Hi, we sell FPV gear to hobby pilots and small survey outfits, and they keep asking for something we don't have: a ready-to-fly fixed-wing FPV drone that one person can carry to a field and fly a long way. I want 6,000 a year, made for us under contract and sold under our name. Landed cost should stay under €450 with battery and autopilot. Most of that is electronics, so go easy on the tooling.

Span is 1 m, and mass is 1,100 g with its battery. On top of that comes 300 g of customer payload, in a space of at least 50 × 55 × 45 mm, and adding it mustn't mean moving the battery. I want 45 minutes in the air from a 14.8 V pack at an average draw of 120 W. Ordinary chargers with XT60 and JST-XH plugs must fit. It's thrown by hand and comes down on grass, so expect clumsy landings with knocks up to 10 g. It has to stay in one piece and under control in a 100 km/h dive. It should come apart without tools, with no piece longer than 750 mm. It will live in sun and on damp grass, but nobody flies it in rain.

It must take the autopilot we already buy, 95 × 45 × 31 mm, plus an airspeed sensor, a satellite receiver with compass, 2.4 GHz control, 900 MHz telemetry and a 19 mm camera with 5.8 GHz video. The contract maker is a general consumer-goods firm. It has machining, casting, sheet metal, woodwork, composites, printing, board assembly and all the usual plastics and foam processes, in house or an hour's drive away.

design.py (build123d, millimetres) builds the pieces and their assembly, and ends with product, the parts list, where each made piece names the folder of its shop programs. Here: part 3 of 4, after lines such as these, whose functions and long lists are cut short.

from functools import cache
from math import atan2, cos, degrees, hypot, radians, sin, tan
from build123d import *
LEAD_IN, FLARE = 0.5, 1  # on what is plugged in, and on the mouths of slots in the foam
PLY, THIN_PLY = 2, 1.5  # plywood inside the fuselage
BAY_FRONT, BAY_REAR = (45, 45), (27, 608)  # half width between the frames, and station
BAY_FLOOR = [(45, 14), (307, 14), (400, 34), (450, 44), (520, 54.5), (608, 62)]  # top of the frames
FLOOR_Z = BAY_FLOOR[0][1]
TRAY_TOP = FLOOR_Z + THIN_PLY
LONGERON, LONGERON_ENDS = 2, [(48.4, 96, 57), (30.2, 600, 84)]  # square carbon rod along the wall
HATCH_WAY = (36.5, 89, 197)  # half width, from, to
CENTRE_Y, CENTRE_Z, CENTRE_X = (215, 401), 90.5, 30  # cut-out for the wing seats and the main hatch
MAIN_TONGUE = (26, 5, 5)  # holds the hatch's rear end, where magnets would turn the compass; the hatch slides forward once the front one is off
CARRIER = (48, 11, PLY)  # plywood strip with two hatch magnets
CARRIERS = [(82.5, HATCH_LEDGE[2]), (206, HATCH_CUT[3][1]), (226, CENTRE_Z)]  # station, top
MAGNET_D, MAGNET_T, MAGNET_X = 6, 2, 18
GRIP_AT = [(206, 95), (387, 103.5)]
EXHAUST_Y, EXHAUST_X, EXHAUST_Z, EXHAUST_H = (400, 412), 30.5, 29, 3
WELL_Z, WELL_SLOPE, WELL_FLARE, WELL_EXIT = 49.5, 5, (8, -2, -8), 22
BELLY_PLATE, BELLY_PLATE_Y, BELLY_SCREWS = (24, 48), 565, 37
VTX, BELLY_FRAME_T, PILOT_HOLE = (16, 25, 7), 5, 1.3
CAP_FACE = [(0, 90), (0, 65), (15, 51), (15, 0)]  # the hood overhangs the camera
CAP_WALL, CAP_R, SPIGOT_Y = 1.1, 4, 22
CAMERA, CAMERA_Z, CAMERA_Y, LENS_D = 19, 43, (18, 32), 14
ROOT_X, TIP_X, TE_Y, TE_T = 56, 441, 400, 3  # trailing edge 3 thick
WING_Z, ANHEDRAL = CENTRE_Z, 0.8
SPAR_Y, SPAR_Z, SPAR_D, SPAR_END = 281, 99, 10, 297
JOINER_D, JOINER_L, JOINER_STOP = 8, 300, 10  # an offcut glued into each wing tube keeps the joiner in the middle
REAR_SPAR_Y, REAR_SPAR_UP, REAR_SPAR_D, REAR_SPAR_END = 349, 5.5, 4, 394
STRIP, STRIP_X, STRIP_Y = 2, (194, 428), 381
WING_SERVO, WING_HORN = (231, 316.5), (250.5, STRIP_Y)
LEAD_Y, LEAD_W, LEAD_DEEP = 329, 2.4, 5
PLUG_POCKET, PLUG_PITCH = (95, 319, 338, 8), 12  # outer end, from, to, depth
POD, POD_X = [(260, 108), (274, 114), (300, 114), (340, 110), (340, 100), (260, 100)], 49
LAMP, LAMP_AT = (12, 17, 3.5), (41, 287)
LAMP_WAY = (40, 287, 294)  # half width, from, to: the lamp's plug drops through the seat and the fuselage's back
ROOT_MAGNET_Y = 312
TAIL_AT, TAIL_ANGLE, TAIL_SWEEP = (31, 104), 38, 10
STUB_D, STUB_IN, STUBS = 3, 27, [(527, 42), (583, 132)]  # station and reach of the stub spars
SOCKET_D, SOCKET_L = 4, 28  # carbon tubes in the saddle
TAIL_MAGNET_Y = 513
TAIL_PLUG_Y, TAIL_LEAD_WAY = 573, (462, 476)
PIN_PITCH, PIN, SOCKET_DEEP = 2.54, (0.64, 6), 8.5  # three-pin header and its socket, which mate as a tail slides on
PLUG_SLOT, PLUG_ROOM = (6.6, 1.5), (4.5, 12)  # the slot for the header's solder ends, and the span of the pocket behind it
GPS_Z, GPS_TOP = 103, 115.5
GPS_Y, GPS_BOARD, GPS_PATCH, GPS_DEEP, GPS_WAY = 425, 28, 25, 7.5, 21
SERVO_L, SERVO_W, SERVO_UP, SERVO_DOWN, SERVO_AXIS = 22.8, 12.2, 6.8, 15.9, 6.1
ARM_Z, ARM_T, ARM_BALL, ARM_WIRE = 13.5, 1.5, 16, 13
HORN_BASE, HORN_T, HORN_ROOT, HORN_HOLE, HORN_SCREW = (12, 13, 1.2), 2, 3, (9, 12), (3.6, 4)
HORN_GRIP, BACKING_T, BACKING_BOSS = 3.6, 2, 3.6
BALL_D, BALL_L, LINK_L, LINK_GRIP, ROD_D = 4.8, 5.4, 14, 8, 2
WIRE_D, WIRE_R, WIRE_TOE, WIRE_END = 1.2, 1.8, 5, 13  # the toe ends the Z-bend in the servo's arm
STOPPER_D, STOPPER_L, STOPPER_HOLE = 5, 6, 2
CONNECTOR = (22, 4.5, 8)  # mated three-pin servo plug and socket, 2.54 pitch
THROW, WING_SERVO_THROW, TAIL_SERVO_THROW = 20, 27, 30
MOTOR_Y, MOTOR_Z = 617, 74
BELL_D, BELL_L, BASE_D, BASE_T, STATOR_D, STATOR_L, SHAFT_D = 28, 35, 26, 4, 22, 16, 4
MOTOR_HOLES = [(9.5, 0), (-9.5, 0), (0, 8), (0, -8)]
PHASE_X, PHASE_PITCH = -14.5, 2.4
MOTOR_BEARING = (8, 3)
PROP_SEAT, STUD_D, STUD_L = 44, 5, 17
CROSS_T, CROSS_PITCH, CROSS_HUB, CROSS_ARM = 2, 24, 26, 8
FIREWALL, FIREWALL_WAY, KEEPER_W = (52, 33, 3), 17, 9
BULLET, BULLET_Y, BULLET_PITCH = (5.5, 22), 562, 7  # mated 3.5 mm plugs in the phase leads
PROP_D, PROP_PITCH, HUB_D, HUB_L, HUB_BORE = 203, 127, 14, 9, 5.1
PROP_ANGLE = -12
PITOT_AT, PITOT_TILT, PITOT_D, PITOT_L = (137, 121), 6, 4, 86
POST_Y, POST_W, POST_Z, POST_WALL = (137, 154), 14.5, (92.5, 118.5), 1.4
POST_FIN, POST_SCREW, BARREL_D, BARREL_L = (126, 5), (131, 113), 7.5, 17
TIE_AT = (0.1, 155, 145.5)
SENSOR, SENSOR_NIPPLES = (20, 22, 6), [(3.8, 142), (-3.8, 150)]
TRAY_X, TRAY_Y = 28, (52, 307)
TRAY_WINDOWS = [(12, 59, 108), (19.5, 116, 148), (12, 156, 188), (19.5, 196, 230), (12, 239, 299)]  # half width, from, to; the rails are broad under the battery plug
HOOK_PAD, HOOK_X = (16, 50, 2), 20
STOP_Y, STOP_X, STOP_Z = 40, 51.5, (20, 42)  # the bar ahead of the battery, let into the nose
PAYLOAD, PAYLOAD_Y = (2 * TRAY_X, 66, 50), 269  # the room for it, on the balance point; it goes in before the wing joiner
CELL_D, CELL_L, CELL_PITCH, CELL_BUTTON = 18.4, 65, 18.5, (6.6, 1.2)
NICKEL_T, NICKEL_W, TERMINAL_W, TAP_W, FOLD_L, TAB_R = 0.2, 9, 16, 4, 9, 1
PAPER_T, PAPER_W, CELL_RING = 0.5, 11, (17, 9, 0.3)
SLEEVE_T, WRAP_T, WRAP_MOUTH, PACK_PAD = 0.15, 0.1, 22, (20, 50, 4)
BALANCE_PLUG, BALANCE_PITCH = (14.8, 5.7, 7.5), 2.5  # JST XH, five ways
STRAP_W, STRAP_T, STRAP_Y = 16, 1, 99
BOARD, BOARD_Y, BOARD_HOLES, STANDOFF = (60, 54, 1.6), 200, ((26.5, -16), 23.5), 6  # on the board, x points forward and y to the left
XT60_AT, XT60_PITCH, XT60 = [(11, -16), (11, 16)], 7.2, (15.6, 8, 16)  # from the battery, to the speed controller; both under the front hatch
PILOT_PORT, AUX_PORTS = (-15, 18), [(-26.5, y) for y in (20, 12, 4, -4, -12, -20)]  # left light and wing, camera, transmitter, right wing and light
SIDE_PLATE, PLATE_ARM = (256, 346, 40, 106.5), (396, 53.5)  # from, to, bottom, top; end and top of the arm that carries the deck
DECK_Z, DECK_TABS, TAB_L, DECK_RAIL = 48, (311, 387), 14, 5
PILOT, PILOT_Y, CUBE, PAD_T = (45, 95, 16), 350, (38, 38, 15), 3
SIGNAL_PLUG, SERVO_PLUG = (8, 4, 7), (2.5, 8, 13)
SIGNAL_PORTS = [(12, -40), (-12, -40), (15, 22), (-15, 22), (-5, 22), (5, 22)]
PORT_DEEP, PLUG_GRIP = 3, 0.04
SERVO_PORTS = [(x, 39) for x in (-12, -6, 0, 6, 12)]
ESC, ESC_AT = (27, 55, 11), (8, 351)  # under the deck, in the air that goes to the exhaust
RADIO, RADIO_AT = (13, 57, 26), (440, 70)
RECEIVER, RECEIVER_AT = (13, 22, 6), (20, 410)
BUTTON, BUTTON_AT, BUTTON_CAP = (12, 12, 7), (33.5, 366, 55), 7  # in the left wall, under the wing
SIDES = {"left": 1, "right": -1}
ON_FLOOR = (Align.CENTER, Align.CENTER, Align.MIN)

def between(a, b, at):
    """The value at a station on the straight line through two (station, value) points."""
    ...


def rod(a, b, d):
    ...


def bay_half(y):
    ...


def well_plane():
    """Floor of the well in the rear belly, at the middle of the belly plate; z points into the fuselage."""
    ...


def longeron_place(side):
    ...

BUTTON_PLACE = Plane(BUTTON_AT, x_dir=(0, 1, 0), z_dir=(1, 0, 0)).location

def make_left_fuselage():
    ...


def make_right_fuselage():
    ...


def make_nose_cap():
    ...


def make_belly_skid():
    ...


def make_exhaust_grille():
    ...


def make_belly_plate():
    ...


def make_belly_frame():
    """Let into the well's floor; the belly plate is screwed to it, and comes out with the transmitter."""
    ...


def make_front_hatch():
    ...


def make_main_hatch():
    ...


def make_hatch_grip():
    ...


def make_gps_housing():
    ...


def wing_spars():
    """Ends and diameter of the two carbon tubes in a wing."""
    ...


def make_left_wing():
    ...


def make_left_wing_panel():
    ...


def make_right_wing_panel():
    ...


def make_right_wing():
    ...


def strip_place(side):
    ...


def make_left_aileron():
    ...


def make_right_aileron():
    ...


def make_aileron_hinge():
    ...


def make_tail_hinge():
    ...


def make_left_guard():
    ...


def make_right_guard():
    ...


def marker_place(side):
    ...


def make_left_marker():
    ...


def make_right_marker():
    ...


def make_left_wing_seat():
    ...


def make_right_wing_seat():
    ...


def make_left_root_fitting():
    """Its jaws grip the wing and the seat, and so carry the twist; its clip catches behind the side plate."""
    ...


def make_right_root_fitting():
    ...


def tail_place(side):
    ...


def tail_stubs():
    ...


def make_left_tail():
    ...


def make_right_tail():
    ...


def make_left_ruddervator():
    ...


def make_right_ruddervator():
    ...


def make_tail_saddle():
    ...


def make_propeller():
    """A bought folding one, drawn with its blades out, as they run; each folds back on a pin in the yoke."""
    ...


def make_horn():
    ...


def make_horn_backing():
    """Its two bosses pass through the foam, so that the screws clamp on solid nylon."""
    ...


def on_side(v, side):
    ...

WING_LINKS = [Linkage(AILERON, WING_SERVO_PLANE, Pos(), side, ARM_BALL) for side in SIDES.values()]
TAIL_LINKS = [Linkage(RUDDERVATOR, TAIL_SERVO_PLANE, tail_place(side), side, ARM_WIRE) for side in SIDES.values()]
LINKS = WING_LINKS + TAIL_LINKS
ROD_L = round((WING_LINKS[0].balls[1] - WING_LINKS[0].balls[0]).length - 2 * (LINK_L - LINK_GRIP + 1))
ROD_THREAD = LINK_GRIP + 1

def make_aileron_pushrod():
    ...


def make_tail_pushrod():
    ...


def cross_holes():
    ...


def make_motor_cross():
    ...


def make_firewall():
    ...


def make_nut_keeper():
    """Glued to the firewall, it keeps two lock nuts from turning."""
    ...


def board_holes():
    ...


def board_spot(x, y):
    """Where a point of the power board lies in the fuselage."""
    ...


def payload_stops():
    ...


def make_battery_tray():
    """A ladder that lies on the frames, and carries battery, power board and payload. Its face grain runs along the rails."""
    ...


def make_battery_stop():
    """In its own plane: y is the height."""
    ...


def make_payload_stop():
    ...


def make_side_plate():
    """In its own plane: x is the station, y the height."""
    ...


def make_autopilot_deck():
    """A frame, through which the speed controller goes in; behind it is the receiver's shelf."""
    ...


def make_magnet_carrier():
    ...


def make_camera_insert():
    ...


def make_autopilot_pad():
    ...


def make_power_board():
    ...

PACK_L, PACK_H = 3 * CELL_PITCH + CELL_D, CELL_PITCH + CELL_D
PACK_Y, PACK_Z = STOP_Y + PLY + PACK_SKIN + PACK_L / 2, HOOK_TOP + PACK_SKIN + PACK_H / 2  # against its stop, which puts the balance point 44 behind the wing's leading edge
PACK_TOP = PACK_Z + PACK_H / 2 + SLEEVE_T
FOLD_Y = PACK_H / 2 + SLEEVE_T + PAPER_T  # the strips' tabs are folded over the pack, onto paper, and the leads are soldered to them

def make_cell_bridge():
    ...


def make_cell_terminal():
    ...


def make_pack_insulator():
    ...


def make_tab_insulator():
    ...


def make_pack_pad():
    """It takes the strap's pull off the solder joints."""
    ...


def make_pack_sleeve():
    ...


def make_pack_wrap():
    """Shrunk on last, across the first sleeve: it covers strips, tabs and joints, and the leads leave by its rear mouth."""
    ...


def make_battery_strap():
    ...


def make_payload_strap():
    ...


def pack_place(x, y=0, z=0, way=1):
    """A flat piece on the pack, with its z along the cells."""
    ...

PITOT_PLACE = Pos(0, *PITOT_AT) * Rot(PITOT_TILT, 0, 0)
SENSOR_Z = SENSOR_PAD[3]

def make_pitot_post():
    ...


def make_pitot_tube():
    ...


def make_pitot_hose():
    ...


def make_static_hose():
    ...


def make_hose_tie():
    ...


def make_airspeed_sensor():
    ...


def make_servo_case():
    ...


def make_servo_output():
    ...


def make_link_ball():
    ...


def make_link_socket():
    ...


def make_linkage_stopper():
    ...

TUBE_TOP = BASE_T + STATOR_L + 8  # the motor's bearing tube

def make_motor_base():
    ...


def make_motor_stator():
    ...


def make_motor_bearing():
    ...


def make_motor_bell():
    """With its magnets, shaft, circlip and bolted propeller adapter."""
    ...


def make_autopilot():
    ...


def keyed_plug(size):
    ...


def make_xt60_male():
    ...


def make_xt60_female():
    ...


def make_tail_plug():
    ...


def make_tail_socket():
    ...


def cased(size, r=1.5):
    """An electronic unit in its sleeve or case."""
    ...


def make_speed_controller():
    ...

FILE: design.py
def make_telemetry_radio():
    with BuildPart() as radio:
        add(Pos(0, 0, -RADIO[2] / 2) * cased(RADIO))
        add([rod((0, 0, 6), (0, RADIO[1] / 2 + 10, 6), 8), rod((0, 0, 6), (0, RADIO[1] / 2 + 75, 6), 4)])  # aerial
    return radio.part


def make_control_receiver():
    with BuildPart() as receiver:
        add(cased(RECEIVER, 1))
        add([rod((-4, 6, 3), (-4, 6, 32), 1.2), rod((4, 0, 3), (4, 40, 3), 1.2)])  # aerials, square to each other
    return receiver.part


def make_safety_button():
    with BuildPart() as button:
        add(cased(BUTTON, 1))
        Cylinder(BUTTON_CAP / 2, BUTTON[2] + 3.5, align=ON_FLOOR)
    return button.part


def make_video_transmitter():
    with BuildPart() as transmitter:
        add(cased(VTX, 1))
        add(rod((6, 9, 3), (6, 9, 24), 2.5))  # aerial
    return transmitter.part


def make_camera():
    with BuildPart() as camera:
        Box(CAMERA, CAMERA, CAMERA_Y[1] - CAMERA_Y[0], align=(Align.CENTER, Align.CENTER, Align.MAX))
        Cylinder(LENS_D / 2, 7, align=ON_FLOOR)
        with Locations((0, 0, 7)):
            Hole(LENS_D / 2 - 2, 0.8)
    return camera.part


def make_gps_receiver():
    with BuildPart() as receiver:
        Box(GPS_BOARD, GPS_BOARD, GPS_DEEP - 3.5, align=ON_FLOOR)
        with BuildSketch():
            RectangleRounded(GPS_PATCH, GPS_PATCH + 2, 2)
        extrude(amount=GPS_DEEP + 0.5)
        Cylinder(1, GPS_DEEP + 1, align=ON_FLOOR)
    return receiver.part


def make_position_light():
    with BuildPart() as light:
        with BuildSketch():
            RectangleRounded(*LAMP[:2], 4)
        extrude(amount=LAMP[2])
        fillet(light.edges().group_by(Axis.Z)[-1], 2.5)
    return light.part


def tube(d, bore, length, lead_ins=0):
    """A rod or tube with a lead-in on its first end, on both, or on none."""
    with BuildPart() as part:
        with BuildSketch():
            Circle(d / 2)
            if bore:
                Circle(bore / 2, mode=Mode.SUBTRACT)
        extrude(amount=length)
        if lead_ins:
            chamfer(part.edges().filter_by(GeomType.CIRCLE).group_by(SortBy.RADIUS)[-1].sort_by(Axis.Z)[:lead_ins], LEAD_IN)
    return part.part


def bar(wide, long, high):
    with BuildPart() as part:
        Box(wide, long, high, align=ON_FLOOR)
    return part.part


def pan_screw(d, length, head, high, point=0.0):
    """ISO 7045, ISO 7380 or a tapping screw; the shank points to -z."""
    tip = [(0, -length), (0.15, -length), (d / 2, point - length)] if point else [(0, -length), (0.38 * d, -length), (d / 2, 0.12 * d - length)]
    with BuildPart() as screw:
        with BuildSketch(Plane.XZ):
            Polygon(*tip, (d / 2, 0), (head / 2, 0), (head / 2, 0.4 * high), (0.3 * head, high), (0, high), align=None)
        revolve(axis=Axis.Z)
        with BuildSketch(Plane.XY.offset(high / 2)):
            if d < 3:
                Rectangle(head / 2, d / 5)
                Rectangle(d / 5, head / 2)
            else:
                RegularPolygon(1, 6, major_radius=False)
        extrude(amount=high, mode=Mode.SUBTRACT)
    return screw.part


def hex_nut(d, flats, high, collar=0.0):
    with BuildPart() as nut:
        with BuildSketch():
            RegularPolygon(flats / 2, 6, major_radius=False)
        extrude(amount=high)
        if collar:
            Cylinder(flats / 2 - 0.4, high + collar, align=ON_FLOOR)
        Cylinder(d / 2, high + collar, align=ON_FLOOR, mode=Mode.SUBTRACT)
    return nut.part


def make_set_screw():
    with BuildPart() as screw:
        Cylinder(1.5, 3, align=(Align.CENTER, Align.CENTER, Align.MAX))
        chamfer(screw.edges().group_by(Axis.Z)[0], 0.35)
        with BuildSketch():
            RegularPolygon(0.75, 6, major_radius=False)
        extrude(amount=-1.2, mode=Mode.SUBTRACT)
    return screw.part


def make_cell():
    with BuildPart() as cell:
        Cylinder(CELL_D / 2, CELL_L - CELL_BUTTON[1], align=ON_FLOOR)
        chamfer(cell.edges().filter_by(GeomType.CIRCLE), 0.4)
        Cylinder(CELL_BUTTON[0] / 2, CELL_L, align=ON_FLOOR)
    return cell.part


# ======== Places

def toward(at, way):
    return Plane(at, z_dir=way).location


def spar_place(spar, side):
    a, b = (on_side(Vector(p), side) for p in spar[:2])
    return toward(a, b - a)


def spar_length(spar):
    return (Vector(spar[1]) - Vector(spar[0])).length


MOTOR_PLACE = Pos(0, MOTOR_Y, MOTOR_Z) * Rot(-90, 0, 0)
BOARD_PLACE = Pos(0, BOARD_Y, TRAY_TOP + STANDOFF) * Rot(0, 0, -90)
BOARD_TOP = TRAY_TOP + STANDOFF + BOARD[2]
DECK_TOP = DECK_Z + THIN_PLY
PORT_Z = DECK_TOP + PAD_T + PILOT[2] - PORT_DEEP
ESC_PLACE = Pos(*ESC_AT, between(*BAY_FLOOR[1:3], ESC_AT[1])) * Rot(degrees(atan2(BAY_FLOOR[2][1] - BAY_FLOOR[1][1], BAY_FLOOR[2][0] - BAY_FLOOR[1][0])), 0, 0)
RADIO_PLACE = Pos(-bay_half(RADIO_AT[0]), *RADIO_AT) * Rot(0, 0, -degrees(atan2(BAY_FRONT[0] - BAY_REAR[0], BAY_REAR[1] - BAY_FRONT[1]))) * Pos(RADIO[0] / 2, 0, 0)
WING_PLUG_X, WING_PLUG_Z = 73, WING_Z + PLUG_POCKET[3] - CONNECTOR[2]
WING_PLUG_Y = [(PLUG_POCKET[1] + PLUG_POCKET[2] + way * PLUG_PITCH) / 2 for way in (-1, 1)]
BALANCE_PLACE = Pos(-(TRAY_X + TRAY_WINDOWS[1][0]) / 2, 134, TRAY_TOP) * Rot(0, 0, 90)  # it lies on the tray's rail, behind the pack
BULLETS = [(k * BULLET_PITCH - 6, BULLET_Y, MOTOR_Z) for k in (-1, 0, 1)]


# ======== Cables

THIN, PIGTAIL, PHASE, HEAVY = 1.1, 2.2, 2.8, 3.2  # 26, 18, 16 and 14 AWG; the pigtails are the motor's own short leads
CHANNEL_X = 34.2  # between the side plate and the frames
PAIR, THREE_CORES = ("red plastic", "black plastic"), ("black plastic", "red plastic", "white plastic")
AUX_PINS, PILOT_PINS, TAIL_PINS = (2, 0, 0), (0, -3, 0), (0, PIN_PITCH, 0)


def lead(d, cores, *corners, pins=None):
    """Cores side by side in the airframe, along straight runs and bent round each corner; pins is the step from core to core in the plug where they start."""
    points = [Vector(c) for c in corners]
    ways = [(b - a).normalized() for a, b in zip(points, points[1:])]
    step, half = Vector(pins) if pins else ways[0].cross(ways[1]).normalized() * d, d * (len(cores) - 1) / 2
    across, spots = step.normalized(), [(points[0], ways[0], step / d)]
    for corner, before, after in zip(points[1:], ways, ways[1:]):
        axis, angle = before.cross(after).normalized(), before.get_angle(after)
        reach = (3.3 * d + half * across.cross(axis).length) * tan(radians(angle) / 2) + 0.3
        spots.append((corner - before * reach, before, across))
        across = across.rotate(Axis((0, 0, 0), axis), angle)
        spots.append((corner + after * reach, after, across))
    spots.append((points[-1], ways[-1], across))
    return [{"d": d, "finish": finish, "through": [["airframe", [round(v, 2) for v in p + side * (k * d - half)], [round(v, 3) for v in way]] for p, way, side in spots]}
            for k, finish in enumerate(cores)]


def at(place, *point):
    return tuple((place * Pos(*point)).position)


def into_port(ports, k, plug, height):
    """The last two corners of a lead that comes down into a plug on the autopilot."""
    x, y = ports[k][0], PILOT_Y + ports[k][1]
    return (x, y, height), (x, y, PORT_Z + plug[2])


def from_board(port, height):
    x, y = board_spot(*port)
    return (x, y, BOARD_TOP), (x, y, height)


def power_leads():
    """From the pack to its two plugs, from the power board to the speed controller, and on to the motor."""
    leads, rear = [], PACK_Y + PACK_L / 2
    tab = lambda side, column, dy, d: (side * (CELL_L - FOLD_L) / 2, PACK_Y + column * CELL_PITCH + dy, PACK_Z + FOLD_Y + NICKEL_T + d / 2)
    pin = lambda n, way: (*board_spot(XT60_AT[n][0] + way * XT60_PITCH / 2, XT60_AT[n][1]), BOARD_TOP + 1.5 * XT60[2])
    for way, colour, lane, high in ((1, "red rubber", -18.5, 60), (-1, "black rubber", -12, 66)):
        start, plug = tab(-1, 1.5 * way, -4, HEAVY), pin(0, way)
        leads += lead(HEAVY, [colour], start, (lane, start[1] + 11, start[2]), (lane, rear + 15, start[2]), (*plug[:2], high), plug)
    for k, (side, dy, lane) in enumerate(((-1, 4, -14.4), (1, 0, 12), (-1, 0, -15.8), (1, 0, 14), (-1, 5, -21))):  # one core for each step of the cells' voltage
        start, plug, high = tab(side, (-1.5, -1, 0, 1, 1.5)[k], dy, THIN), at(BALANCE_PLACE, (2 - k) * BALANCE_PITCH, 0, BALANCE_PLUG[2]), 42 + 1.5 * k
        leads += lead(THIN, ["white plastic" if k else "black plastic"], start, (lane, start[1] + 4, start[2]), (lane, rear + 6, start[2]), (lane, plug[1], high), (*plug[:2], high - 10), plug)
    for way, colour, high, z in ((1, "red rubber", 64, 8), (-1, "black rubber", 58, 3)):  # beside the payload, low on the left
        plug, end = pin(1, way), at(ESC_PLACE, 9, -ESC[1] / 2, z)
        leads += lead(HEAVY, [colour], plug, (*plug[:2], high), (CHANNEL_X, 211 + 3 * way, high), (CHANNEL_X, 213 + 3 * way, end[2]), (CHANNEL_X, 302, end[2]), end)
    for k, (x, y, z) in zip((-1, 0, 1), BULLETS):  # the loop lets the bullet plugs be drawn out through the firewall, ahead of the motor
        high, lane, bullet = MOTOR_Z - k * PHASE_PITCH, 11 + 3 * k, (x, y + BULLET[1] / 2, z)
        leads += lead(PHASE, ["black rubber"], at(ESC_PLACE, 3 * k + 3, ESC[1] / 2, 5), (lane, 420, 44), (lane, 512, 60), (lane, 512, 88), (lane + 10, 482, 88), (lane + 10, 482, 65 - 3 * k),
                      (lane + 10, 525, 65 - 3 * k), (x, y - 12 + 3 * k, z), bullet)
        leads += lead(PIGTAIL, ["black rubber"], bullet, (x, y + BULLET[1] + 4, z), (PHASE_X, 606, high), (PHASE_X, MOTOR_Y, high))
    return leads

def harness():
    signal = lambda k, height: into_port(SIGNAL_PORTS, k, SIGNAL_PLUG, height)
    servo = lambda k, height: into_port(SERVO_PORTS, k, SERVO_PLUG, height)
    vtx_end = lambda x, high: (at(well_plane(), x, -BELLY_PLATE[1] / 2 - 4, high), at(well_plane(), x, -8, 15), at(well_plane(), x, -8, VTX[2]))
    lamp_y, mouth, leads = sum(LAMP_WAY[1:]) / 2, SIDE_PLATE[0] - 20, power_leads()
    for (side, lamp_port, spare_port, wing_port, tail_port), tail in zip(((1, 0, 1, 4, 3), (-1, 5, 4, 0, 1)), TAIL_LINKS):
        flip = lambda *points: [(side * x, y, z) for x, y, z in points]
        x, z, inner, outer = WING_SERVO[0] - SERVO_DOWN + 4, WING_Z + 2.5, WING_PLUG_X - CONNECTOR[0] / 2, WING_PLUG_X + CONNECTOR[0] / 2
        (front, rear), root = WING_PLUG_Y, lambda span, pin=0: at(tail_place(side), side * span, TAIL_PLUG_Y + pin * PIN_PITCH, 0)
        # aileron servo to its connector, and on to the autopilot
        leads += lead(THIN, THREE_CORES, *flip((x, WING_SERVO[1] + SERVO_AXIS, z), (x, LEAD_Y, z), (outer + 9.5, LEAD_Y, z), (outer + 3.5, front + 1, z), (outer, front + 1, z)))
        leads += lead(THIN, THREE_CORES, *flip((inner, front + 1, 96), (12, front + 1, 96), (12, 360, 90)), *servo(wing_port, 88))
        # 5 V to the wing's spare connector and to the position light, behind the side plate and so clear of the payload
        leads += lead(THIN, PAIR, *from_board(AUX_PORTS[spare_port], 76), *flip((CHANNEL_X, mouth - 4, 74), (CHANNEL_X, 308, 74), (24, 320, 78), (24, rear - 1, 80), (24, rear - 1, 96.5), (inner, rear - 1, 96.5)), pins=AUX_PINS)
        leads += lead(THIN, PAIR, *from_board(AUX_PORTS[lamp_port], 81), *flip((CHANNEL_X, mouth - 8, 80), (CHANNEL_X + 1, 250, 80), (LAMP_AT[0] - 3.5, lamp_y, 80), (LAMP_AT[0] - 3.5, lamp_y, POD[1][1])), pins=AUX_PINS)
        # ruddervator servo to the plug in the tail's root; from its socket through the saddle's tunnel and notch to the autopilot
        for k, core in enumerate(THREE_CORES, -1):
            leads += lead(THIN, [core], root(PIN_PITCH, k), root(PLUG_ROOM[1] + (k - 2) * THIN, k), at(tail.case, SERVO_AXIS, 0, 7 + k * THIN - SERVO_DOWN))
        leads += lead(THIN, THREE_CORES, root(-SOCKET_DEEP), root(-SOCKET_DEEP - 7), *flip((2.3, 552, 101), (2.3, 508, 102), (6, 484, 104), (6, 468, 105), (6, 468, 84)), *servo(tail_port, 84), pins=TAIL_PINS)
    for corners in (
        (at(ESC_PLACE, -8, ESC[1] / 2, 6), (0, 403, 42), (0, 403, 84), *servo(2, 84)),  # throttle and 5 V for the servos
        ((0, sum(POST_Y) / 2 + SENSOR[1] / 2, SENSOR_Z - 3), (0, 172, SENSOR_Z - 3), (-26, 172, 78), (-26, 104, 68), (-8, 104, 68), (-8, 160, 73), (-CHANNEL_X, 205, 72),
         (-CHANNEL_X, mouth, 67), (-CHANNEL_X, 304, 67), (-25, 310, 79), *signal(1, 79)),  # airspeed, with a loop that lets the hatch be laid aside
        ((RECEIVER_AT[0], RECEIVER_AT[1], DECK_TOP + RECEIVER[2]), (*RECEIVER_AT, 78), (RECEIVER_AT[0], 384, 78), *signal(2, 78)),
        (at(RADIO_PLACE, 0, -RADIO[1] / 2, 8), (-22, 386, 78), *signal(3, 78)),
        ((0, GPS_Y, GPS_TOP - GPS_DEEP), (0, GPS_Y, 77), (-17, 402, 77), (-17, 381, 80), *signal(4, 83)),
        ((*BUTTON_AT[:2], BUTTON_AT[2] + 3), (26, BUTTON_AT[1], BUTTON_AT[2] + 3), (26, BUTTON_AT[1], 83), *signal(5, 83)),
    ):
        leads += lead(THIN, THREE_CORES, *corners)
    # the autopilot's power, and the sensing of volts and amps
    leads += lead(THIN, ("red plastic", "white plastic", "black plastic"), *from_board(PILOT_PORT, 67), (CHANNEL_X, mouth - 12, 67), (CHANNEL_X, 304, 67), (25, 310, 79), *signal(0, 79), pins=PILOT_PINS)
    # video from the camera to the transmitter, and 5 V to both; the camera's leads keep to the walls, clear of the battery's way out
    camera = lambda side: [(side * x, y, z) for x, y, z in ((4, CAMERA_Y[1], CAMERA_Z + 4), (4, CAMERA_Y[1] + 4.5, CAMERA_Z + 4), (39, CAMERA_Y[1] + 4.5, CAMERA_Z + 4))]
    leads += lead(THIN, ("yellow plastic", "black plastic"), *camera(-1), (-38, 186, 52), (-CHANNEL_X, mouth, 57), (-CHANNEL_X, 308, 57), (-26, 322, 57), (-26, 398, 54), (-20, 440, 52), (-10, 500, 60), *vtx_end(4, 12))
    leads += lead(THIN, PAIR, *from_board(AUX_PORTS[2], 40), (4, 172, 40), (36, 170, 36), (38, 90, 36), *camera(1)[::-1], pins=AUX_PINS)
    leads += lead(THIN, PAIR, *from_board(AUX_PORTS[3], 36), (-4, 217, 36), (-CHANNEL_X, 217, 36), (-CHANNEL_X, 304, 30), (-20, 340, 30), (-20, 400, 39), (-17, 450, 47), (-16, 515, 59), *vtx_end(-4, 10), pins=AUX_PINS)
    return leads


# ======== Joins, joints and order of assembly

def copies(name, *numbers):
    return [f"{name}-{n}" for n in numbers]


def put(names, way=None, travel=30, **more):
    step = {"put": [names] if isinstance(names, str) else list(names), **more}
    return {**step, "from": list(way), "travel": travel} if way else step


def group(name, steps, way, travel):
    return [{"group": name, "steps": steps}, put("@" + name, way, travel)]


UP, DOWN, FORE, AFT, PORT = Vector(0, 0, 1), Vector(0, 0, -1), Vector(0, -1, 0), Vector(0, 1, 0), Vector(1, 0, 0)
HALVES = ["Left fuselage-1", "Right fuselage-1"]


def horn_copies(n):
    return [f"Horn-{n}", f"Horn backing-{n}" if n <= 2 else f"Black horn backing-{n - 2}", *copies("Horn screw", 2 * n - 1, 2 * n)]


def horn_steps(link, n):
    away = (link.horn * Pos(0, 0, 1)).position - link.horn.position
    horn, backing, *screws = horn_copies(n)
    return [put(horn, away, 15), put(backing, -away, 15), put(screws, away, 20)]


def wing_build(hand, n):
    """Bodies, joints, loop, joins and steps of one wing; n is 1 on the left and 2 on the right."""
    link, Hand, name = WING_LINKS[n - 1], hand.title(), f"{hand} aileron"
    wing, aileron, fitting, ends, out = f"{Hand} wing-1", f"{Hand} aileron-1", f"{Hand} root fitting-1", (2 * n - 1, 2 * n), link.out
    panel = f"{Hand} wing panel-1"
    ball = lambda k: [f"Link ball-{k}", f"Link screw-{k}", f"Link nut-{k}"]
    bodies = {f"{name} servo": [f"Servo output-{n}", *ball(ends[0])], f"{name} rod": [f"Aileron pushrod-{n}", *copies("Link socket", *ends)],
              name: [aileron, f"Aileron strip-{n}", *horn_copies(n), *ball(ends[1])]}
    joints = [{"name": f"{name} servo", "type": "hinge", "on": "airframe", "moves": f"{name} servo", "at": link.centre, "axis": out, "range": [-WING_SERVO_THROW, WING_SERVO_THROW]},
              {"name": f"{name} rod", "type": "ball", "on": f"{name} servo", "moves": f"{name} rod", "at": link.balls[0], "axis": link.run},
              {"name": name, "type": "hinge", "on": "airframe", "moves": name, "at": link.hinge, "axis": link.axis, "range": [-THROW, THROW], "flexes": f"Aileron hinge-{n}"}]
    loop = {"between": [f"{name} rod", name], "type": "ball", "at": link.balls[1], "axis": link.pin}
    joins = [[f"Joiner stop-{n}", f"Wing tube-{n}", "glue"], [f"Wing tube-{n}", panel, "glue"],
             *([c, wing, "glue"] for c in (f"Wing tube-{n}", f"Rear spar-{n}", panel, fitting, f"{Hand} guard-1", f"{Hand} marker-1", f"Servo case-{n}", f"Aileron hinge-{n}", *copies("Servo connector", *ends))),
             [f"Aileron hinge-{n}", aileron, "glue"], [f"Aileron strip-{n}", aileron, "glue"],
             [f"Root magnet-{n}", fitting, "glue"], [f"Root magnet-{n + 2}", f"{Hand} wing seat-1", "glue"], [f"Root magnet-{n}", f"Root magnet-{n + 2}", "magnet"],
             [fitting, f"Side plate-{n}", "snap"]]
    steps = [put(wing), put([f"Wing tube-{n}", f"Rear spar-{n}"], DOWN, 25), put(f"Joiner stop-{n}", -out, JOINER_L / 2), put(panel, DOWN, 25),
             put(copies("Servo connector", *ends), DOWN, 20), put(fitting, -out, 20), put(f"Root magnet-{n}", -out, 40), put(f"{Hand} guard-1", FORE, 25), put(f"{Hand} marker-1", DOWN, 10),
             put([f"Servo case-{n}", f"Servo output-{n}"], DOWN, 25),
             *group(name, [put(aileron), put(f"Aileron strip-{n}", DOWN, 10), *horn_steps(link, n)], AFT, 40), put(f"Aileron hinge-{n}", link.up, 10),
             *group(f"{name} rod", [put(f"Aileron pushrod-{n}"), put([f"Link socket-{ends[0]}", f"Link ball-{ends[0]}"], -link.run, 15),
                                    put([f"Link socket-{ends[1]}", f"Link ball-{ends[1]}"], link.run, 15)], DOWN, 20),
             put(f"Link screw-{ends[0]}", out, 14), put(f"Link screw-{ends[1]}", link.pin, 14), put(f"Link nut-{ends[0]}", -out, 6), put(f"Link nut-{ends[1]}", -link.pin, 6)]
    return bodies, joints, loop, joins, group(f"{hand} wing", steps, out, JOINER_L / 2)


def tail_span(side):
    return Vector(side * cos(radians(TAIL_ANGLE)), 0, sin(radians(TAIL_ANGLE)))


def tail_build(hand, n):
    link, Hand, name, servo = TAIL_LINKS[n - 1], hand.title(), f"{hand} ruddervator", n + 2
    tail, flap, out = f"{Hand} tail-1", f"{Hand} ruddervator-1", link.out
    span = tail_span(link.side)
    bodies = {f"{name} servo": [f"Servo output-{servo}"], f"{name} rod": [f"Tail pushrod-{n}", f"Linkage stopper-{n}", f"Stopper screw-{n}", f"Link nut-{n + 4}"],
              name: [flap, *horn_copies(servo)]}
    joints = [{"name": f"{name} servo", "type": "hinge", "on": "airframe", "moves": f"{name} servo", "at": link.centre, "axis": out, "range": [-TAIL_SERVO_THROW, TAIL_SERVO_THROW]},
              {"name": f"{name} rod", "type": "hinge", "on": f"{name} servo", "moves": f"{name} rod", "at": link.arm, "axis": out},
              {"name": name, "type": "hinge", "on": "airframe", "moves": name, "at": link.hinge, "axis": link.axis, "range": [-THROW, THROW], "flexes": f"Tail hinge-{n}"}]
    loop = {"between": [f"{name} rod", name], "at": link.eye, "axis": out}
    joins = [[f"Rear stub-{n}", tail, "overmould"], *([c, tail, "glue"] for c in (f"Front stub-{n}", f"Servo case-{servo}", f"Tail hinge-{n}", f"Root magnet-{n + 4}", f"Tail plug-{n}")), [f"Tail hinge-{n}", flap, "glue"],
             *([c, "Tail saddle-1", "glue"] for c in (f"Root magnet-{n + 6}", *copies("Stub socket", 2 * n - 1, 2 * n), f"Tail socket-{n}")),
             [f"Root magnet-{n + 4}", f"Root magnet-{n + 6}", "magnet"], [f"Tail plug-{n}", f"Tail socket-{n}", "press"]]
    steps = [put(f"Rear stub-{n}"), put(tail, span, 135), put([f"Front stub-{n}", f"Root magnet-{n + 4}"], -span, 45),
             put([f"Servo case-{servo}", f"Servo output-{servo}"], link.down, 25), put(f"Tail plug-{n}", -span, 15),
             *group(name, [put(flap), *horn_steps(link, servo)], AFT, 40), put(f"Tail hinge-{n}", link.up, 10),
             put(f"Linkage stopper-{n}", out, 8), put(f"Link nut-{n + 4}", -out, 6), put(f"Tail pushrod-{n}", in_place="threaded"), put(f"Stopper screw-{n}", out, 8)]
    return bodies, joints, loop, joins, group(f"{hand} tail", steps, span, 40)


def saddle_steps():
    """Its leads are laid through the tunnel while its underside is open."""
    return [put("Tail saddle-1"), *(put([f"Root magnet-{n + 6}", *copies("Stub socket", 2 * n - 1, 2 * n)], tail_span(side), 35) for n, side in enumerate(SIDES.values(), 1)),
            put(copies("Tail socket", 1, 2), DOWN, 25)]


def fuselage_joins():
    glued = lambda to, *names: [[name, other, "glue"] for name in names for other in ([to] if isinstance(to, str) else to)]
    pads = copies("Autopilot pad", 1, 2)
    return [
        [*HALVES, "glue"], *glued(HALVES[0], "Longeron-1", "Side plate-1", "Left wing seat-1", "Safety button-1"),
        *glued(HALVES[1], "Longeron-2", "Side plate-2", "Right wing seat-1", "Telemetry radio-1"),
        *glued(HALVES, "Battery tray-1", "Battery stop-1", "Firewall-1", "Exhaust grille-1", "Speed controller-1", "Nose cap-1", "Belly skid-1", "Belly frame-1",
               "GPS housing-1", "Tail saddle-1", *copies("Magnet carrier", 1, 2, 3)),
        *glued("Battery tray-1", *copies("Payload stop", 1, 2), *copies("Hook-and-loop pad", 1, 2, 3, 4)), *glued("Pack wrap-1", *copies("Hook-and-loop pad", 1, 2)),
        *glued("Autopilot deck-1", "Side plate-1", "Side plate-2", *pads, "Control receiver-1"), *glued("Autopilot-1", *pads),
        *glued("Left wing seat-1", "Side plate-1", "Red light-1"), *glued("Right wing seat-1", "Side plate-2", "Green light-1"),
        *glued("Firewall-1", *copies("Nut keeper", 1, 2), *copies("Firewall nut", 1, 2, 3, 4)), *glued("Belly plate-1", "Video transmitter-1"),
        *glued("Camera insert-1", "Nose cap-1", "Camera-1"), *glued("GPS housing-1", "GPS receiver-1"),
        *(join for k in range(1, 7) for join in ([f"Hatch magnet-{k}", f"Magnet carrier-{(k + 1) // 2}", "glue"], [f"Hatch magnet-{k + 6}", "Front hatch-1" if k < 5 else "Main hatch-1", "glue"],
                                                 [f"Hatch magnet-{k}", f"Hatch magnet-{k + 6}", "magnet"])),
        *glued("Front hatch-1", "Hatch grip-1", "Pitot post-1", "Airspeed sensor-1"), *glued("Main hatch-1", "Hatch grip-2"), ["Pitot post-1", "Pitot tube-1", "clamp"],
        *([hose, end, "press"] for hose in ("Pitot hose-1", "Static hose-1") for end in ("Pitot tube-1", "Airspeed sensor-1")),
        ["Hose tie-1", "Pitot hose-1", "tie"], ["Hose tie-1", "Static hose-1", "tie"],
        *([plug, "Autopilot-1", "press"] for plug in (*copies("Signal plug", *range(1, 7)), *copies("Servo plug", *range(1, 6)))),
        *(join for end in ("Battery", "Controller") for join in ([f"{end} socket-1", "Power board-1", "solder"], [f"{end} plug-1", f"{end} socket-1", "press"])),
        # the strips are spot-welded to the cells
        *([strip, f"Cell-{2 * column + k}", "weld"] for strip, columns in PACK_STRIPS.items() for column in columns for k in (1, 2)),
        *([f"Cell ring-{k}", f"Cell-{k}", "glue"] for k in range(1, 9)), *glued("Pack sleeve-1", "Pack pad-1", *copies("Tab insulator", 1, 2)),
        *glued("Pack insulator-1", "Cell bridge-1", "Cell bridge-2"), *glued("Pack insulator-2", "Cell bridge-3"),
        ["Battery strap-1", "Pack wrap-1", "tie"], ["Battery strap-1", "Battery tray-1", "tie"], ["Payload strap-1", "Battery tray-1", "tie"], ["Balance plug-1", "Battery tray-1", "rests"],
    ]


PACK_STRIPS = {"Cell bridge-1": (0, 1), "Cell bridge-2": (2, 3), "Cell bridge-3": (1, 2), "Cell terminal-1": (0,), "Cell terminal-2": (3,)}


def fuselage_steps():
    four = (1, 2, 3, 4)
    into_well = Vector(0, sin(radians(WELL_SLOPE)), -cos(radians(WELL_SLOPE)))
    return [
        put(HALVES[1]), put("Longeron-2", PORT, 50),
        *group("tray", [put("Battery tray-1"), put([*copies("Board standoff", *four), *copies("Payload stop", 1, 2)], UP, 15), put(copies("Board screw", *four), DOWN, 15),
                        put(copies("Hook-and-loop pad", *four), UP, 10)], PORT, 90),
        *group("deck", [put("Autopilot deck-1"), put("Side plate-1", PORT, 10), put("Side plate-2", -PORT, 10)], PORT, 80),
        *group("firewall", [put("Firewall-1"), put(copies("Nut keeper", 1, 2), FORE, 10), put(copies("Firewall nut", *four), FORE, 10)], PORT, 60), put("Battery stop-1", PORT, 110),
        *group("left half", [put(HALVES[0]), put(["Longeron-1", "Safety button-1"], -PORT, 50)], PORT, 60),
        *(step for k in (1, 2, 3) for step in group(f"carrier {k}", [put(f"Magnet carrier-{k}"), put(copies("Hatch magnet", 2 * k - 1, 2 * k), UP, 10)], UP, 40)),
        put("Exhaust grille-1", DOWN, 30), put("Belly frame-1", into_well, 30),
        *group("nose", [put("Nose cap-1"), put("Camera insert-1", AFT, 40)], FORE, 50), put("Belly skid-1", DOWN, 20),
        # from here on, all goes in and comes out through the hatches, the belly plate and the tail end
        put("Camera-1", path=[[0, 100, 0], [0, 0, 80]]),
        *group("transmitter", [put("Belly plate-1"), put("Video transmitter-1", -into_well, 10)], into_well, 40), put(copies("Plate screw", 1, 2), into_well, 10),
        {"group": "board", "steps": [put("Power board-1"), put(["Battery socket-1", "Controller socket-1"], UP, 10)]}, put("@board", path=[[0, 0, 5], [0, -40, 0], [0, 0, 90]]),
        put(copies("Board screw", 5, 6, 7, 8), UP, 100),
        put("Telemetry radio-1", path=[[10, 0, 0], [0, -170, 0], [0, 0, 70]]), put("Speed controller-1", UP, 100), put("Controller plug-1", UP, 80),
        put("Control receiver-1", path=[[0, 0, 3], [0, -60, 0], [0, 0, 70]]), put("Payload strap-1", in_place="wound"),
        put(copies("Autopilot pad", 1, 2), UP, 70), put("Autopilot-1", path=[[0, 0, 2], [0, -5, 0], [0, 0, 70]]), put([*copies("Signal plug", *range(1, 7)), *copies("Servo plug", *range(1, 6))], UP, 50),
        *(step for hand, n, light in (("Left", 1, "Red"), ("Right", 2, "Green")) for step in group(
            f"{hand.lower()} seat", [put(f"{hand} wing seat-1"), put(f"Root magnet-{n + 2}", PORT * (3 - 2 * n), 10), put(f"{light} light-1", UP, 10)], PORT * (3 - 2 * n), 40)),
        put("GPS housing-1", UP, 20), put("GPS receiver-1", UP, 20),
        # the motor is plugged in through the open back, before the saddle closes it
        *group("motor", [put(["Motor base-1", "Motor stator-1", "Motor bearing-1", "Motor bearing-2", "Motor bell-1"]), put("Motor cross-1", FORE, 10), put(copies("Motor screw", *four), FORE, 15)], AFT, 30),
        put(copies("Cross screw", *four), AFT, 50), put(copies("Phase connector", 1, 2, 3), UP, 50),
        *group("saddle", saddle_steps(), UP, 30), put("Wing joiner-1", PORT, JOINER_L),
    ]


def last_steps():
    forward = (Rot(PITOT_TILT, 0, 0) * Pos(FORE)).position
    return [
        {"group": "battery", "steps": [put("Cell-1"), *(put(f"Cell-{k}", AFT, 20) for k in range(2, 9)), put(copies("Cell ring", 1, 2, 5, 6), PORT, 10), put(copies("Cell ring", 3, 4, 7, 8), -PORT, 10),
                                       put("Pack sleeve-1", PORT, 70), put(["Pack pad-1", *copies("Tab insulator", 1, 2)], UP, 20), put(copies("Cell bridge", 1, 2), PORT, 20),
                                       put(["Cell bridge-3", *copies("Cell terminal", 1, 2)], -PORT, 20), put("Pack insulator-1", PORT, 20), put("Pack insulator-2", -PORT, 20),
                                       put("Pack wrap-1", in_place="shrunk")]},
        put("@battery", path=[[0, 0, 3], [0, HATCH_WAY[1] + 2 + PACK_L / 2 - PACK_Y, 0], [0, 0, 80]]), put("Battery strap-1", in_place="wound"),
        put(["Battery plug-1", "Balance plug-1"], UP, 80),
        {"group": "main hatch", "steps": [put("Main hatch-1"), put(copies("Hatch magnet", 11, 12), DOWN, 15), put("Hatch grip-2", UP, 15)]},
        put("@main hatch", path=[[0, -MAIN_TONGUE[1] - 1, 0], [0, 0, 40]]),
        # the hoses are pushed onto the sensor in the open, and drawn up through the post as the sensor is set under it; then they go onto the pitot tube
        *group("front hatch", [put("Front hatch-1"), put(copies("Hatch magnet", 7, 8, 9, 10), DOWN, 25), put(["Hatch grip-1", "Pitot post-1"], UP, 20),
                               put("Pitot hose-1", in_place="threaded"), put("Static hose-1", in_place="threaded"), put("Airspeed sensor-1", DOWN, 25),
                               put("Pitot tube-1", -forward, PITOT_L + 5), put("Post screw-1", -PORT, 15), put("Link nut-7", PORT, 10), put("Hose tie-1", in_place="tied")], UP, 40),
        put("Propeller-1", AFT, 25), put("Propeller washer-1", AFT, 15), put("Propeller nut-1", AFT, 15),
    ]


def made(name, material, finish, **more):
    return {name: {"folder": name.lower().replace(" ", "_"), "material": material, "finish": finish, **more}}


def foam(finish, *names):
    """Steam-chest mouldings in EPP."""
    return {name: made(name, "foam", finish)[name] for name in names}


def bought(what, material, finish, grams, **more):
    return {"bought": what, "material": material, "finish": finish, "grams": grams, **more}


def thread(male, d, pitch, a, b):
    return {"male": male, "d": d, "pitch": pitch, "from": list(a), "to": list(b)}


if __name__ == "__main__":
    hands = list(SIDES.values())
    wing_tube, rear_spar = wing_spars()
    front_stub, rear_stub = tail_stubs()
    m2x4, m2x10, m2_nut = pan_screw(2, 4, 4, 1.6), pan_screw(2, 10, 4, 1.6), hex_nut(2, 4, 1.6, collar=0.6)
    servo_case, servo_output, horn, backing = make_servo_case(), make_servo_output(), make_horn(), make_horn_backing()
    horn_screw, link_ball, link_socket = pan_screw(1.7, 6, 3.2, 1.4, point=1.35), make_link_ball(), make_link_socket()
    magnet, connector, cell, bridge, light = tube(MAGNET_D, 0, MAGNET_T), bar(*CONNECTOR), make_cell(), make_cell_bridge(), make_position_light()
    column = lambda k: (k - 1.5) * CELL_PITCH
    cells = [pack_place(way * CELL_L / 2, column(k), z * CELL_PITCH / 2, -way) for k, way in enumerate((-1, 1, -1, 1)) for z in (1, -1)]
    tail_ports = [tail_place(s) * Pos(0, TAIL_PLUG_Y, 0) * Rot(0, -s * 90, 0) for s in hands]
    spin = MOTOR_PLACE * Rot(0, 0, PROP_ANGLE)

    assembly = Compound(children=[
        Pos() * make_right_fuselage(),  # Right fuselage-1
        Pos() * make_left_fuselage(),  # Left fuselage-1
        *[longeron_place(s)[0] * bar(LONGERON, LONGERON, longeron_place(s)[1]) for s in hands],  # Longeron
        Pos() * make_nose_cap(),  # Nose cap-1
        Pos() * make_belly_skid(),  # Belly skid-1
        Pos(0, sum(EXHAUST_Y) / 2, EXHAUST_Z) * make_exhaust_grille(),  # Exhaust grille-1
        well_plane() * make_belly_frame(),  # Belly frame-1
        well_plane() * Pos(0, 0, -PLY) * make_belly_plate(),  # Belly plate-1
        well_plane() * make_video_transmitter(),  # Video transmitter-1
        *[well_plane() * Pos(0, s * BELLY_SCREWS / 2, -PLY) * Rot(180, 0, 0) * pan_screw(1.7, 8, 3.2, 1.4, point=1.35) for s in hands],  # Plate screw
        Pos(0, CAP_FACE[-1][0] + CAP_WALL, CAMERA_Z) * Rot(-90, 0, 0) * make_camera_insert(),  # Camera insert-1
        Pos(0, CAMERA_Y[0], CAMERA_Z) * Rot(90, 0, 0) * make_camera(),  # Camera-1
        Pos(0, 0, FLOOR_Z) * make_battery_tray(),  # Battery tray-1
        Pos(0, STOP_Y + PLY, 0) * Rot(90, 0, 0) * make_battery_stop(),  # Battery stop-1
        *[Pos(0, y + THIN_PLY / 2, TRAY_TOP) * Rot(90, 0, 0) * make_payload_stop() for y in payload_stops()],  # Payload stop
        *[Pos(s * HOOK_X, y, TRAY_TOP) * bar(*HOOK_PAD) for y in (PACK_Y, PAYLOAD_Y) for s in hands],  # Hook-and-loop pad
        Pos(0, PAYLOAD_Y, 0) * make_payload_strap(),  # Payload strap-1
        BOARD_PLACE * make_power_board(),  # Power board-1
        *[Pos(*board_spot(*hole), z) * Rot(turn, 0, 0) * m2x4 for z, turn in ((FLOOR_Z, 180), (BOARD_TOP, 0)) for hole in board_holes()],  # Board screw
        *[Pos(*board_spot(*hole), TRAY_TOP) * hex_nut(2, 4, STANDOFF) for hole in board_holes()],  # Board standoff
        BOARD_PLACE * Pos(*XT60_AT[0], BOARD[2]) * make_xt60_male(),  # Battery socket-1
        BOARD_PLACE * Pos(*XT60_AT[0], BOARD[2] + XT60[2]) * make_xt60_female(),  # Battery plug-1
        BOARD_PLACE * Pos(*XT60_AT[1], BOARD[2] + XT60[2] / 2) * Rot(180, 0, 0) * make_xt60_female(),  # Controller socket-1
        BOARD_PLACE * Pos(*XT60_AT[1], BOARD[2] + 1.5 * XT60[2]) * Rot(180, 0, 0) * make_xt60_male(),  # Controller plug-1
        *[place * cell for place in cells],  # Cell
        *[place * Pos(0, 0, CELL_L - CELL_BUTTON[1]) * tube(*CELL_RING) for place in cells],  # Cell ring
        *[pack_place(way * CELL_L / 2, column(k), 0, way) * bridge for k, way in ((0.5, 1), (2.5, 1), (1.5, -1))],  # Cell bridge
        *[pack_place(-CELL_L / 2, column(k), 0, -1) * make_cell_terminal() for k in (0, 3)],  # Cell terminal
        *[pack_place(way * (CELL_L / 2 + NICKEL_T), 0, 0, way) * make_pack_insulator() for way in hands],  # Pack insulator
        *[Pos(s * (CELL_L / 2 - NICKEL_T - PAPER_W / 2), PACK_Y, PACK_TOP) * make_tab_insulator() for s in hands],  # Tab insulator
        Pos(0, PACK_Y + (PACK_L - CELL_D - PACK_PAD[1]) / 2, PACK_TOP) * make_pack_pad(),  # Pack pad-1
        pack_place(0) * make_pack_sleeve(),  # Pack sleeve-1
        pack_place(0) * make_pack_wrap(),  # Pack wrap-1
        BALANCE_PLACE * keyed_plug(BALANCE_PLUG),  # Balance plug-1
        Pos(0, STRAP_Y, 0) * make_battery_strap(),  # Battery strap-1
        *[Plane.YZ.offset(x).location * make_side_plate() for x in (CENTRE_X, -CENTRE_X - THIN_PLY)],  # Side plate
        Pos(0, 0, DECK_Z) * make_autopilot_deck(),  # Autopilot deck-1
        *[Pos(0, y, DECK_TOP) * make_autopilot_pad() for y in DECK_TABS],  # Autopilot pad
        Pos(0, PILOT_Y, DECK_TOP + PAD_T) * make_autopilot(),  # Autopilot-1
        *[Pos(x, PILOT_Y + y, PORT_Z) * keyed_plug(SIGNAL_PLUG) for x, y in SIGNAL_PORTS],  # Signal plug
        *[Pos(x, PILOT_Y + y, PORT_Z) * keyed_plug(SERVO_PLUG) for x, y in SERVO_PORTS],  # Servo plug
        Pos(*RECEIVER_AT, DECK_TOP) * make_control_receiver(),  # Control receiver-1
        BUTTON_PLACE * make_safety_button(),  # Safety button-1
        RADIO_PLACE * make_telemetry_radio(),  # Telemetry radio-1
        ESC_PLACE * make_speed_controller(),  # Speed controller-1
        *[toward(spot, AFT) * tube(BULLET[0], PHASE + 0.1, BULLET[1]) for spot in BULLETS],  # Phase connector
        Pos() * make_gps_housing(),  # GPS housing-1
        Pos(0, GPS_Y, GPS_TOP - GPS_DEEP) * make_gps_receiver(),  # GPS receiver-1
        *[Pos(0, y, z - CARRIER[2]) * make_magnet_carrier() for y, z in CARRIERS],  # Magnet carrier
        *[Pos(s * MAGNET_X, y, z + up) * magnet for up in (-MAGNET_T, 0) for y, z in CARRIERS for s in hands],  # Hatch magnet
        Pos() * make_front_hatch(),  # Front hatch-1
        Pos() * make_main_hatch(),  # Main hatch-1
        *[Pos(0, y, z) * make_hatch_grip() for y, z in GRIP_AT],  # Hatch grip
        Pos() * make_pitot_post(),  # Pitot post-1
        PITOT_PLACE * make_pitot_tube(),  # Pitot tube-1
        toward((-POST_FIN[1] / 2, *POST_SCREW), -PORT) * pan_screw(2, 8, 4, 1.6),  # Post screw-1
        Pos() * make_pitot_hose(),  # Pitot hose-1
        Pos() * make_static_hose(),  # Static hose-1
        Pos(TIE_AT) * make_hose_tie(),  # Hose tie-1
        Pos(0, 0, SENSOR_Z) * make_airspeed_sensor(),  # Airspeed sensor-1
        Pos() * make_left_wing_seat(),  # Left wing seat-1
        Pos() * make_right_wing_seat(),  # Right wing seat-1
        Pos(*LAMP_AT, POD[1][1]) * light,  # Red light-1
        Pos(-LAMP_AT[0], LAMP_AT[1], POD[1][1]) * light,  # Green light-1
        toward((-JOINER_L / 2, SPAR_Y, SPAR_Z), PORT) * tube(JOINER_D - 0.1, JOINER_D - 2, JOINER_L, 2),  # Wing joiner-1
        Pos() * make_left_wing(),  # Left wing-1
        Pos() * make_right_wing(),  # Right wing-1
        Pos() * make_left_wing_panel(),  # Left wing panel-1
        Pos() * make_right_wing_panel(),  # Right wing panel-1
        *[spar_place(wing_tube, s) * tube(SPAR_D, JOINER_D, spar_length(wing_tube)) for s in hands],  # Wing tube
        *[spar_place(rear_spar, s) * tube(REAR_SPAR_D, REAR_SPAR_D - 1, spar_length(rear_spar)) for s in hands],  # Rear spar
        *[toward((s * (JOINER_L / 2 + 0.5), SPAR_Y, SPAR_Z), PORT * s) * tube(JOINER_D - 0.1, JOINER_D - 2, JOINER_STOP) for s in hands],  # Joiner stop
        Pos() * make_left_root_fitting(),  # Left root fitting-1
        Pos() * make_right_root_fitting(),  # Right root fitting-1
        *[toward((s * ROOT_X, ROOT_MAGNET_Y, SPAR_Z), PORT * s * way) * magnet for way in (1, -1) for s in hands],  # Root magnet
        *[tail_place(s) * toward((0, TAIL_MAGNET_Y, 0), PORT * s * way) * magnet for way in (1, -1) for s in hands],  # Root magnet
        Pos() * make_left_guard(),  # Left guard-1
        Pos() * make_right_guard(),  # Right guard-1
        marker_place(1) * make_left_marker(),  # Left marker-1
        marker_place(-1) * make_right_marker(),  # Right marker-1
        Pos() * make_left_aileron(),  # Left aileron-1
        Pos() * make_right_aileron(),  # Right aileron-1
        *[strip_place(s) * bar(STRIP_X[1] - STRIP_X[0], STRIP, STRIP) for s in hands],  # Aileron strip
        *[k.tape * make_aileron_hinge() for k in WING_LINKS],  # Aileron hinge
        *[Pos(s * WING_PLUG_X, y, WING_PLUG_Z) * connector for s in hands for y in WING_PLUG_Y],  # Servo connector
        Pos() * make_tail_saddle(),  # Tail saddle-1
        *[tail_place(s) * toward((0, y, 0), -PORT * s) * tube(SOCKET_D, STUB_D + 0.06, SOCKET_L) for s in hands for y, _ in STUBS],  # Stub socket
        *[port * make_tail_socket() for port in tail_ports],  # Tail socket
        *[port * make_tail_plug() for port in tail_ports],  # Tail plug
        tail_place(1) * make_left_tail(),  # Left tail-1
        tail_place(-1) * make_right_tail(),  # Right tail-1
        *[tail_place(s) * spar_place(front_stub, s) * tube(STUB_D, 0, spar_length(front_stub), 1) for s in hands],  # Front stub
        *[tail_place(s) * spar_place(rear_stub, s) * tube(STUB_D, 0, spar_length(rear_stub), 1) for s in hands],  # Rear stub
        tail_place(1) * make_left_ruddervator(),  # Left ruddervator-1
        tail_place(-1) * make_right_ruddervator(),  # Right ruddervator-1
        *[k.tape * make_tail_hinge() for k in TAIL_LINKS],  # Tail hinge
        *[k.case * servo_case for k in LINKS],  # Servo case
        *[k.output * servo_output for k in LINKS],  # Servo output
        *[k.horn * horn for k in LINKS],  # Horn
        *[k.horn * Pos(0, 0, -HORN_GRIP - BACKING_T) * backing for k in WING_LINKS],  # Horn backing
        *[k.horn * Pos(0, 0, -HORN_GRIP - BACKING_T) * backing for k in TAIL_LINKS],  # Black horn backing
        *[k.horn * Pos(s * HORN_SCREW[0], -s * HORN_SCREW[1], HORN_BASE[2] - 0.02) * horn_screw for k in LINKS for s in hands],  # Horn screw
        *[toward(sum(k.balls, Vector()) / 2 - k.run * ROD_L / 2, k.run) * make_aileron_pushrod() for k in WING_LINKS],  # Aileron pushrod
        *[k.socket(end) * link_socket for k in WING_LINKS for end in (0, 1)],  # Link socket
        *[k.along(ball, way) * link_ball for k in WING_LINKS for ball, way in zip(k.balls, (k.out, k.pin))],  # Link ball
        *[k.along(ball + way * BALL_L / 2, way) * m2x10 for k in WING_LINKS for ball, way in zip(k.balls, (k.out, k.pin))],  # Link screw
        *[k.along(ball - way * (BALL_L / 2 + thick), -way) * m2_nut for k in WING_LINKS for ball, way, thick in zip(k.balls, (k.out, k.pin), (ARM_T, HORN_T))],  # Link nut
        *[k.wire() * make_tail_pushrod() for k in TAIL_LINKS],  # Tail pushrod

        *[k.along(k.barrel, k.out) * make_linkage_stopper() for k in TAIL_LINKS],  # Linkage stopper
        *[k.along(k.barrel + k.out * (STOPPER_HOLE + WIRE_D / 2 + 3), k.out) * make_set_screw() for k in TAIL_LINKS],  # Stopper screw
        *[k.along(k.eye - k.out * (HORN_T / 2 + 0.1), -k.out) * m2_nut for k in TAIL_LINKS],  # Link nut
        toward((POST_FIN[1] / 2, *POST_SCREW), PORT) * m2_nut,  # Link nut-7
        MOTOR_PLACE * Pos(0, 0, -CROSS_T - FIREWALL[2]) * make_firewall(),  # Firewall-1
        *[MOTOR_PLACE * Pos(x, y, -CROSS_T - FIREWALL[2]) * Rot(180, 0, 0) * hex_nut(3, 5.5, 2.4, collar=1.6) for x, y in cross_holes()],  # Firewall nut
        *[MOTOR_PLACE * Pos(0, s * CROSS_PITCH / 2, -CROSS_T - FIREWALL[2] - PLY) * make_nut_keeper() for s in hands],  # Nut keeper
        MOTOR_PLACE * Pos(0, 0, -CROSS_T) * make_motor_cross(),  # Motor cross-1
        *[MOTOR_PLACE * Pos(x, y, 0) * pan_screw(3, 10, 5.7, 1.65) for x, y in cross_holes()],  # Cross screw
        *[MOTOR_PLACE * Pos(x, y, -CROSS_T) * Rot(180, 0, 0) * pan_screw(3, 5, 5.7, 1.65) for x, y in MOTOR_HOLES],  # Motor screw
        MOTOR_PLACE * make_motor_base(),  # Motor base-1
        MOTOR_PLACE * Pos(0, 0, BASE_T + 5 + STATOR_L / 2) * make_motor_stator(),  # Motor stator-1
        *[MOTOR_PLACE * Pos(0, 0, z) * make_motor_bearing() for z in (1.5, TUBE_TOP - MOTOR_BEARING[1])],  # Motor bearing
        spin * make_motor_bell(),  # Motor bell-1
        spin * Pos(0, 0, PROP_SEAT) * make_propeller(),  # Propeller-1
        spin * Pos(0, 0, PROP_SEAT + HUB_L) * tube(10, 5.3, 1),  # Propeller washer-1
        spin * Pos(0, 0, PROP_SEAT + HUB_L + 1) * hex_nut(5, 8, 4.7, collar=1.5),  # Propeller nut-1
    ])

    wings = [wing_build(hand, n) for n, hand in enumerate(SIDES, 1)]
    tails = [tail_build(hand, n) for n, hand in enumerate(SIDES, 1)]
    servos = {build[1][0]["name"]: build[1][0]["range"][1] for build in wings + tails}
    throws = lambda *ways: {name: way * 0.9 * throw for (name, throw), way in zip(servos.items(), ways)}
    MANOEUVRES = [(1, 1, 0, 0), (-1, -1, 0, 0), (0, 0, 1, -1), (0, 0, -1, 1), (0, 0, 1, 1), (0, 0, -1, -1), (0, 0, 0, 0)]  # roll, pitch and yaw, each both ways
    BLACK, WHITE, CARBON = "#1c1c1e plastic", "#e9e6e1 plastic", ("carbon fibre", "#101010 plastic")
    MOTOR = "brushless outrunner motor 2216, 1300 KV, 30 A, with M5 propeller adapter"
    SERVO = "hobby servo micro 9 g, metal gears 270:1, 5 V, 0.2 N m"
    BALL_LINK = "ball link M2, ball 4.8"

    product = {
        "name": "Talon GT V-tail pusher drone",
        "yearly": 6000,
        "pieces": {
            **foam(WHITE, "Left fuselage", "Right fuselage", "Left wing", "Right wing", "Left wing panel", "Right wing panel", "Left aileron", "Right aileron"),
            **foam(BLACK, "Front hatch", "Main hatch", "Left wing seat", "Right wing seat", "GPS housing", "Tail saddle",
                   "Left tail", "Right tail", "Left ruddervator", "Right ruddervator", "Camera insert"),
            **made("Autopilot pad", "foam", BLACK), **made("Pack pad", "foam", BLACK),
            **made("Nose cap", "ASA", BLACK), **made("Belly skid", "ASA", "#0e0e10 plastic"), **made("Exhaust grille", "ASA", BLACK), **made("Hatch grip", "ASA", BLACK),
            **made("Left guard", "ASA", BLACK), **made("Right guard", "ASA", BLACK),
            **made("Left root fitting", "PA6", "#262626 plastic"), **made("Right root fitting", "PA6", "#262626 plastic"),
            **made("Horn", "PA6", WHITE), **made("Horn backing", "PA6", WHITE), **made("Black horn backing", "PA6", BLACK, folder="horn_backing"),
            **made("Pitot post", "PA12", BLACK),
            **made("Left marker", "PVC", "#c41f33 plastic", flexible=True), **made("Right marker", "PVC", "#177236 plastic", flexible=True),
            **made("Aileron hinge", "PET", WHITE, flexible=True), **made("Tail hinge", "PET", BLACK, flexible=True),
            **made("Belly plate", "plywood", "plywood"), **made("Battery tray", "plywood", "plywood"), **made("Side plate", "plywood", "plywood"),
            **made("Autopilot deck", "plywood", "plywood"), **made("Magnet carrier", "plywood", "plywood"), **made("Firewall", "plywood", "plywood"),
            **made("Belly frame", "plywood", "plywood"), **made("Nut keeper", "plywood", "plywood"), **made("Battery stop", "plywood", "plywood"), **made("Payload stop", "plywood", "plywood"),
            **made("Motor cross", "aluminium 5052-H32", "black anodised"),
            **made("Aileron pushrod", "stainless steel 304", "stainless steel", threads=[thread(True, 2, 0.4, (0, 0, 0), (0, 0, ROD_THREAD)), thread(True, 2, 0.4, (0, 0, ROD_L - ROD_THREAD), (0, 0, ROD_L))]),
            **made("Tail pushrod", "stainless steel 304", "stainless steel"),
            # the battery strip comes nickel-plated on the coil, so it has no plating step
            **made("Cell bridge", "steel DC01", "nickel"), **made("Cell terminal", "steel DC01", "nickel"), **made("Pack insulator", "card", "card"), **made("Tab insulator", "card", "card"),
            **made("Power board", "FR4", "green plastic"),
            "Longeron": bought("carbon rod 2 x 2 x 505, pultruded", *CARBON, 3.1), "Aileron strip": bought("carbon rod 2 x 2 x 234, pultruded", *CARBON, 1.4),
            "Wing tube": bought("carbon tube 10 x 8 x 239", *CARBON, 10.3), "Wing joiner": bought("carbon tube 8 x 6 x 300", *CARBON, 9.6), "Rear spar": bought("carbon tube 4 x 3 x 333", *CARBON, 2.8),
            "Joiner stop": bought("carbon tube 8 x 6 x 10", *CARBON, 0.3), "Stub socket": bought("carbon tube 4 x 3 x 28", *CARBON, 0.24),
            "Front stub": bought("carbon rod 3 x 69", *CARBON, 0.74), "Rear stub": bought("carbon rod 3 x 159", *CARBON, 1.7),
            "Servo case": bought(SERVO, "pa6, glass-filled", "black plastic", 10), "Servo output": bought(SERVO, "pom", "white plastic", 1),
            "Link ball": bought(BALL_LINK, "brass", "nickel", 0.4),
            "Link socket": bought(BALL_LINK, "pa6", "black plastic", 0.2, threads=[thread(False, 2, 0.4, (LINK_L, 0, 0), (LINK_L - LINK_GRIP, 0, 0))]),
            "Linkage stopper": bought("linkage stopper for 1.2 wire, M2 stem", "brass", "nickel", 0.8,
                                      threads=[thread(True, 2, 0.4, (0, 0, -HORN_T), (0, 0, -HORN_T - 2.8)), thread(False, 3, 0.5, (0, 0, STOPPER_L), (0, 0, STOPPER_HOLE))]),
            "Motor base": bought(MOTOR, "aluminium 7075", "black anodised", 8, threads=[thread(False, 3, 0.5, (x, y, 0), (x, y, BASE_T)) for x, y in MOTOR_HOLES]),
            "Motor stator": bought(MOTOR, "copper on silicon steel", "copper", 31), "Motor bearing": bought(MOTOR, "bearing steel", "steel", 0.6),
            "Motor bell": bought(MOTOR, "aluminium and steel", "black anodised", 34, threads=[thread(True, 5, 0.8, (0, 0, PROP_SEAT), (0, 0, PROP_SEAT + STUD_L))]),
            "Speed controller": bought("brushless speed controller 40 A, 4S, with 5 V 3 A regulator", "FR4 in PVC sleeve", "black plastic", 36),
